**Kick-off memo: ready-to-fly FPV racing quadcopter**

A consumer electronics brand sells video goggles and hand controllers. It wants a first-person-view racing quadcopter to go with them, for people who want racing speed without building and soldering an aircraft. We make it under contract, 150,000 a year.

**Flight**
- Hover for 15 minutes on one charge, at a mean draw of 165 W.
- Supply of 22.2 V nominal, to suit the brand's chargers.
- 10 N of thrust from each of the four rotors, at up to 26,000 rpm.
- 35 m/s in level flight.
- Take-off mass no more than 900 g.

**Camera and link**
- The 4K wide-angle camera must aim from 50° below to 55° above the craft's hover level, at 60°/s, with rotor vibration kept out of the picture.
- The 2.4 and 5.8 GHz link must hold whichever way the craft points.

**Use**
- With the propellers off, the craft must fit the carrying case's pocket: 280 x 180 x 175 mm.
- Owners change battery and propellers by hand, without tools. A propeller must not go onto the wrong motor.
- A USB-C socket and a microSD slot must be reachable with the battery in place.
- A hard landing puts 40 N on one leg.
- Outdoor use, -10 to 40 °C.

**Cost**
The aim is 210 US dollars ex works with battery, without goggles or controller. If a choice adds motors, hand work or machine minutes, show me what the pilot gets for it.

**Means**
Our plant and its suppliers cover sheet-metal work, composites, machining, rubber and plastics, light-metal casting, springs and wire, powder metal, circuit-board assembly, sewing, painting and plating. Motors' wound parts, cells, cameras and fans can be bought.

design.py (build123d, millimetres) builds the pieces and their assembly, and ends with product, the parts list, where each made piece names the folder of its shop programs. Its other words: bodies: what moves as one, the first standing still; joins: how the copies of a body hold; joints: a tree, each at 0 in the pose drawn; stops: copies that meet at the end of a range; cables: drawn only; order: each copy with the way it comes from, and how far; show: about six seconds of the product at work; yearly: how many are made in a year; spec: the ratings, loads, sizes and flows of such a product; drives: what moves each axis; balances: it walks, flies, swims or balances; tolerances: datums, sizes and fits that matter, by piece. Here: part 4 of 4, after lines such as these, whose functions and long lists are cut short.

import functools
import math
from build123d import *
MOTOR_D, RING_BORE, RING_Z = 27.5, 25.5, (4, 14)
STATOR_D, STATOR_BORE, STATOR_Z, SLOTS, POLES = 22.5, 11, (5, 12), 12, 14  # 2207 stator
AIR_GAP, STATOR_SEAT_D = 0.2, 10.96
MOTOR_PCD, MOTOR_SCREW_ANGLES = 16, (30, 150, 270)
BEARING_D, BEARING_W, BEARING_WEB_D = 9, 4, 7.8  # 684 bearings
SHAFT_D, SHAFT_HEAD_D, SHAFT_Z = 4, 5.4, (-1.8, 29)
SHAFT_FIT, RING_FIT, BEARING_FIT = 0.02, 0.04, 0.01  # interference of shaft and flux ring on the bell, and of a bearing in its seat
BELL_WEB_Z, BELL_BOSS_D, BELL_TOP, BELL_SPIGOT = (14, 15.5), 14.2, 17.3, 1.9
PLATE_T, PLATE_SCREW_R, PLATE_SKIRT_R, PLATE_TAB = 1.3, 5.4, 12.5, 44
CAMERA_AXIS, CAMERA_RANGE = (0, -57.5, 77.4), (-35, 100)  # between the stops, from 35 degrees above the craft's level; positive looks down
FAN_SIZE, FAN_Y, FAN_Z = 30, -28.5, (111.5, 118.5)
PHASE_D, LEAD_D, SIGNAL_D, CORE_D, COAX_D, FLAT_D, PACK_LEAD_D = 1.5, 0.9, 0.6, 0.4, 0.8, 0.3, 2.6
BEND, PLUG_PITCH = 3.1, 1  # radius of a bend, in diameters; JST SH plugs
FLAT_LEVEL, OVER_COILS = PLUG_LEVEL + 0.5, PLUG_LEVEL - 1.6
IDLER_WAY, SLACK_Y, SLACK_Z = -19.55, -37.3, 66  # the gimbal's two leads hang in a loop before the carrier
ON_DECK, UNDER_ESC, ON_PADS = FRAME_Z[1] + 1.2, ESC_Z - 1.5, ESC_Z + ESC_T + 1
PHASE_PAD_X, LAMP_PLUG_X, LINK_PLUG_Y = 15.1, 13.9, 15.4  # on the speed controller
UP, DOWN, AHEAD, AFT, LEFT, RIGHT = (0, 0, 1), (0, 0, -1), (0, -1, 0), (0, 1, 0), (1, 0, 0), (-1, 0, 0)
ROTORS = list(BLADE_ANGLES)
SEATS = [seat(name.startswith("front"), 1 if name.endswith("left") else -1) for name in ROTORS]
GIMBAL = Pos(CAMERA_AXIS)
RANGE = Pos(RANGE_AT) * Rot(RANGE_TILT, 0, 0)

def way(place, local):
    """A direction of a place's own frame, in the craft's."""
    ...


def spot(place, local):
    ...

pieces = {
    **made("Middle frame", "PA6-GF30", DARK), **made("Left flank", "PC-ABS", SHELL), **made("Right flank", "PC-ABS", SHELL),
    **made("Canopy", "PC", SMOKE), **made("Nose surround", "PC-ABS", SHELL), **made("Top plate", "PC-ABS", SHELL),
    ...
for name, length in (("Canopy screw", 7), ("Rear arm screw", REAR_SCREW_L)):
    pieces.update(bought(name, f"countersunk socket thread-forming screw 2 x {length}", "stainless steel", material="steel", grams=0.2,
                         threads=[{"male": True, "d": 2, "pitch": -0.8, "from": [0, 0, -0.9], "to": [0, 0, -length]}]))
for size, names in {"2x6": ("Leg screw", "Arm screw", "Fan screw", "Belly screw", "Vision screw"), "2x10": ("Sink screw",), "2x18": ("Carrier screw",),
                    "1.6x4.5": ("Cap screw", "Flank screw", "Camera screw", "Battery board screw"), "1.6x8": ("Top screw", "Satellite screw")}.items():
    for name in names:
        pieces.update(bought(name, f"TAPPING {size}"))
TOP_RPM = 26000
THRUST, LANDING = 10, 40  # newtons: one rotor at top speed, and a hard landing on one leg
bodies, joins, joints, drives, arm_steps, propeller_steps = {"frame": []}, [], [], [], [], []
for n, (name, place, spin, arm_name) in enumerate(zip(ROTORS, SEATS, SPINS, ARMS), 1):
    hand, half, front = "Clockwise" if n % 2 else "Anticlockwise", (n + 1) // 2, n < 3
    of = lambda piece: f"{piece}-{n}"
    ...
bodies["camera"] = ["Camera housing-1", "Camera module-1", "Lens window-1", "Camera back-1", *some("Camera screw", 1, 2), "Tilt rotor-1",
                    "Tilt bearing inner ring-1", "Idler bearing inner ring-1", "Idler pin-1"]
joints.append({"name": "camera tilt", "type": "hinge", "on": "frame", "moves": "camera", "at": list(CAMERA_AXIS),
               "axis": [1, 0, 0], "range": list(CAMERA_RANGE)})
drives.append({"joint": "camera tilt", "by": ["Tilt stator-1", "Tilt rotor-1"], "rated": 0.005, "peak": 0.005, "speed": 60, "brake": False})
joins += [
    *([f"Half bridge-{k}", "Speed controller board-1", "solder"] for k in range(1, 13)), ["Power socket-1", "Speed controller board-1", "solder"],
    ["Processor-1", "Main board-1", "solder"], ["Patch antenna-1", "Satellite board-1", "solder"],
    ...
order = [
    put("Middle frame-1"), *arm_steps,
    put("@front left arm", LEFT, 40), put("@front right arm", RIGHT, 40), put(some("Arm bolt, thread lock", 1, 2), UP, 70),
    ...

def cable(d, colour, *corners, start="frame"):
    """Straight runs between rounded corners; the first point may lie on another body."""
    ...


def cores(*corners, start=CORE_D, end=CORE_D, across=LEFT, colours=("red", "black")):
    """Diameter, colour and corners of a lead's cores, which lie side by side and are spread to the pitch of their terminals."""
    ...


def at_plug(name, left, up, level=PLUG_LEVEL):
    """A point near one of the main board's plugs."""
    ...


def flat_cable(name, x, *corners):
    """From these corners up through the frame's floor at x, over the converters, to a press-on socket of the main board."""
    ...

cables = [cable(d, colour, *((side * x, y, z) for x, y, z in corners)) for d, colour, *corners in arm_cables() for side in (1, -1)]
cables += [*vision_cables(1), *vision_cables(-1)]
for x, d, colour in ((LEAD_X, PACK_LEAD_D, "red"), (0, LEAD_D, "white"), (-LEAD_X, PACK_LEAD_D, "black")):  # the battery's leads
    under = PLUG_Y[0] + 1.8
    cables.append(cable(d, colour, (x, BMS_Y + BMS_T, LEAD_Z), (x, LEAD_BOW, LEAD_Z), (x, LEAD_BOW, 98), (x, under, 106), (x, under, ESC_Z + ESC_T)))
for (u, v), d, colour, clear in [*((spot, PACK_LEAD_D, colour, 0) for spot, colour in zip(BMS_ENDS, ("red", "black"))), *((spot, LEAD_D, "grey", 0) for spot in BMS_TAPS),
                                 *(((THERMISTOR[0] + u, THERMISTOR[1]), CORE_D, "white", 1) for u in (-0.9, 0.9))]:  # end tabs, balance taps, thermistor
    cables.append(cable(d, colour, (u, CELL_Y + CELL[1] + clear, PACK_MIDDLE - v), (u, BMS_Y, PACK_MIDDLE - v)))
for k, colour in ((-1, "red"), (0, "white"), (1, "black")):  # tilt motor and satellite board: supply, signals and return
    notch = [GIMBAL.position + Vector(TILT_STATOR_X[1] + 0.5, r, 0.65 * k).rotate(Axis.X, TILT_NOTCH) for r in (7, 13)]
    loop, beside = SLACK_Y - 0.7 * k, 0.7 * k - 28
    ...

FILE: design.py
cables += [  # the link (a ribbon of ten cores), fan, camera, range sensor, ports
    cable(LEAD_D, "black", (0, LINK_PLUG_Y - 2.4, UNDER_ESC), (0, 6, UNDER_ESC), (0, -8, ON_DECK), at_plug("link", 3.5, 7.4), at_plug("link", 3.5, 2.4)),
    *(cable(*core) for core in cores((FAN_SIZE / 2, -31, 115), (18.2, -31, 115), (18.2, -31, 108.5), (18.2, -28.4, 105.5), (17.4, -24.6, 101.4),
                                     at_plug("fan", 5.4, 0, -24.6), at_plug("fan", 2.4, 0), start=2 * PLUG_PITCH, end=PLUG_PITCH, across=UP)),
    cable(COAX_D, "black", *(GIMBAL.position + Vector(x, 0, 0) for x in (-8, IDLER_WAY)), (IDLER_WAY, SLACK_Y, CAMERA_AXIS[2]), (IDLER_WAY, SLACK_Y, SLACK_Z),
          (-14.2, SLACK_Y, SLACK_Z), at_plug("camera", -1.2, 0, SLACK_Y), at_plug("camera", 0, 0, FLAT_LEVEL), start="camera"),
    flat_cable("range", -8, spot(RANGE, (-6, 0, 3)), spot(RANGE, (-6, 0, 9.6)), (-6, -16.2, 44.4), (-6, -19.6, 47)),
    cable(FLAT_D, "orange", at_plug("ports", 0, -13.3, OVER_COILS), at_plug("ports", 0, -4, OVER_COILS), at_plug("ports", 0, 0, FLAT_LEVEL))]


tolerances = {  # the fits that set the motor's air gap; the shaft's shim is picked at assembly, for 0.05 of end play at most
    "Bell": {"general": "ISO 2768-mK", "datums": [[0, PLATE_SCREW_R, BELL_TOP], [SHAFT_D / 2, 0, BELL_WEB_Z[1]]],
             "features": [{"at": [SHAFT_D / 2, 0, BELL_WEB_Z[1]], "size": "JS6"},
                          {"at": [(RING_BORE + RING_FIT) / 2, 0, RING_Z[1] - 0.4], "size": "js6", "position": 0.02}]},
    "Flux ring": {"general": "ISO 2768-mK", "datums": [[MOTOR_D / 2 - 0.3, 0, RING_Z[1]], [RING_BORE / 2, 0, STATOR_Z[1]]],
                  "features": [{"at": [RING_BORE / 2, 0, STATOR_Z[1]], "size": "JS6"}]},
    "Motor base": {"general": "ISO 2768-mK", "datums": [[MOTOR_PCD / 2, 0, 0], [BEARING_D / 2, 0, BEARING_W / 2]],
                   "features": [{"at": [BEARING_D / 2, 0, BEARING_W / 2], "size": "JS6"},
                                {"at": [BEARING_D / 2, 0, STATOR_Z[1] - BEARING_W / 2], "size": "JS6", "position": 0.02},
                                {"at": [STATOR_SEAT_D / 2, 0, STATOR_Z[1] - BEARING_W / 2], "size": "js7", "position": 0.03}]},
    "Motor shaft": {"general": "ISO 2768-fH", "datums": [[SHAFT_D / 2, 0, STATOR_Z[0]]],
                    "features": [{"at": [SHAFT_D / 2, 0, STATOR_Z[0]], "size": "h5", "ra": 0.4}]}}


def spinning(turns):
    return {f"{name} rotor": 360 * turns * (1 if k % 2 else -1) for k, name in enumerate(ROTORS)}


product = {
    "name": "FPV racing quadcopter",
    "yearly": 150000,
    "pieces": pieces,
    "bodies": bodies,
    "joins": joins,
    "joints": joints,
    "drives": drives,
    "stops": [{"joint": "camera tilt", "at": end, "between": ["Camera housing-1", "Pitch arm-1"]} for end in CAMERA_RANGE],
    "cables": cables,
    "order": order,
    "balances": True,
    "tolerances": tolerances,
    "show": [{"move": {"camera tilt": 85, **spinning(1)}, "seconds": 1.5}, {"light": True, "seconds": 0.5},
             {"move": {"camera tilt": -23, **spinning(5)}, "seconds": 2, "steady": True},
             {"move": {"camera tilt": 0, **spinning(12)}, "seconds": 2, "steady": True}],
    "spec": {"grams": 795, "volts": 22.2, "watts": 165, "run_hours": 0.25, "celsius": [-10, 40], "use": "outdoor", "rpm": TOP_RPM,
             "loads": [{"on": copy, "newtons": load, "way": way(SEATS[k], UP)}  # the right side is the left's mirror image
                       for copy, load, k in (("Clockwise propeller-1", THRUST, 0), ("Anticlockwise propeller-2", THRUST, 3), ("Leg-1", LANDING, 0))]},
}
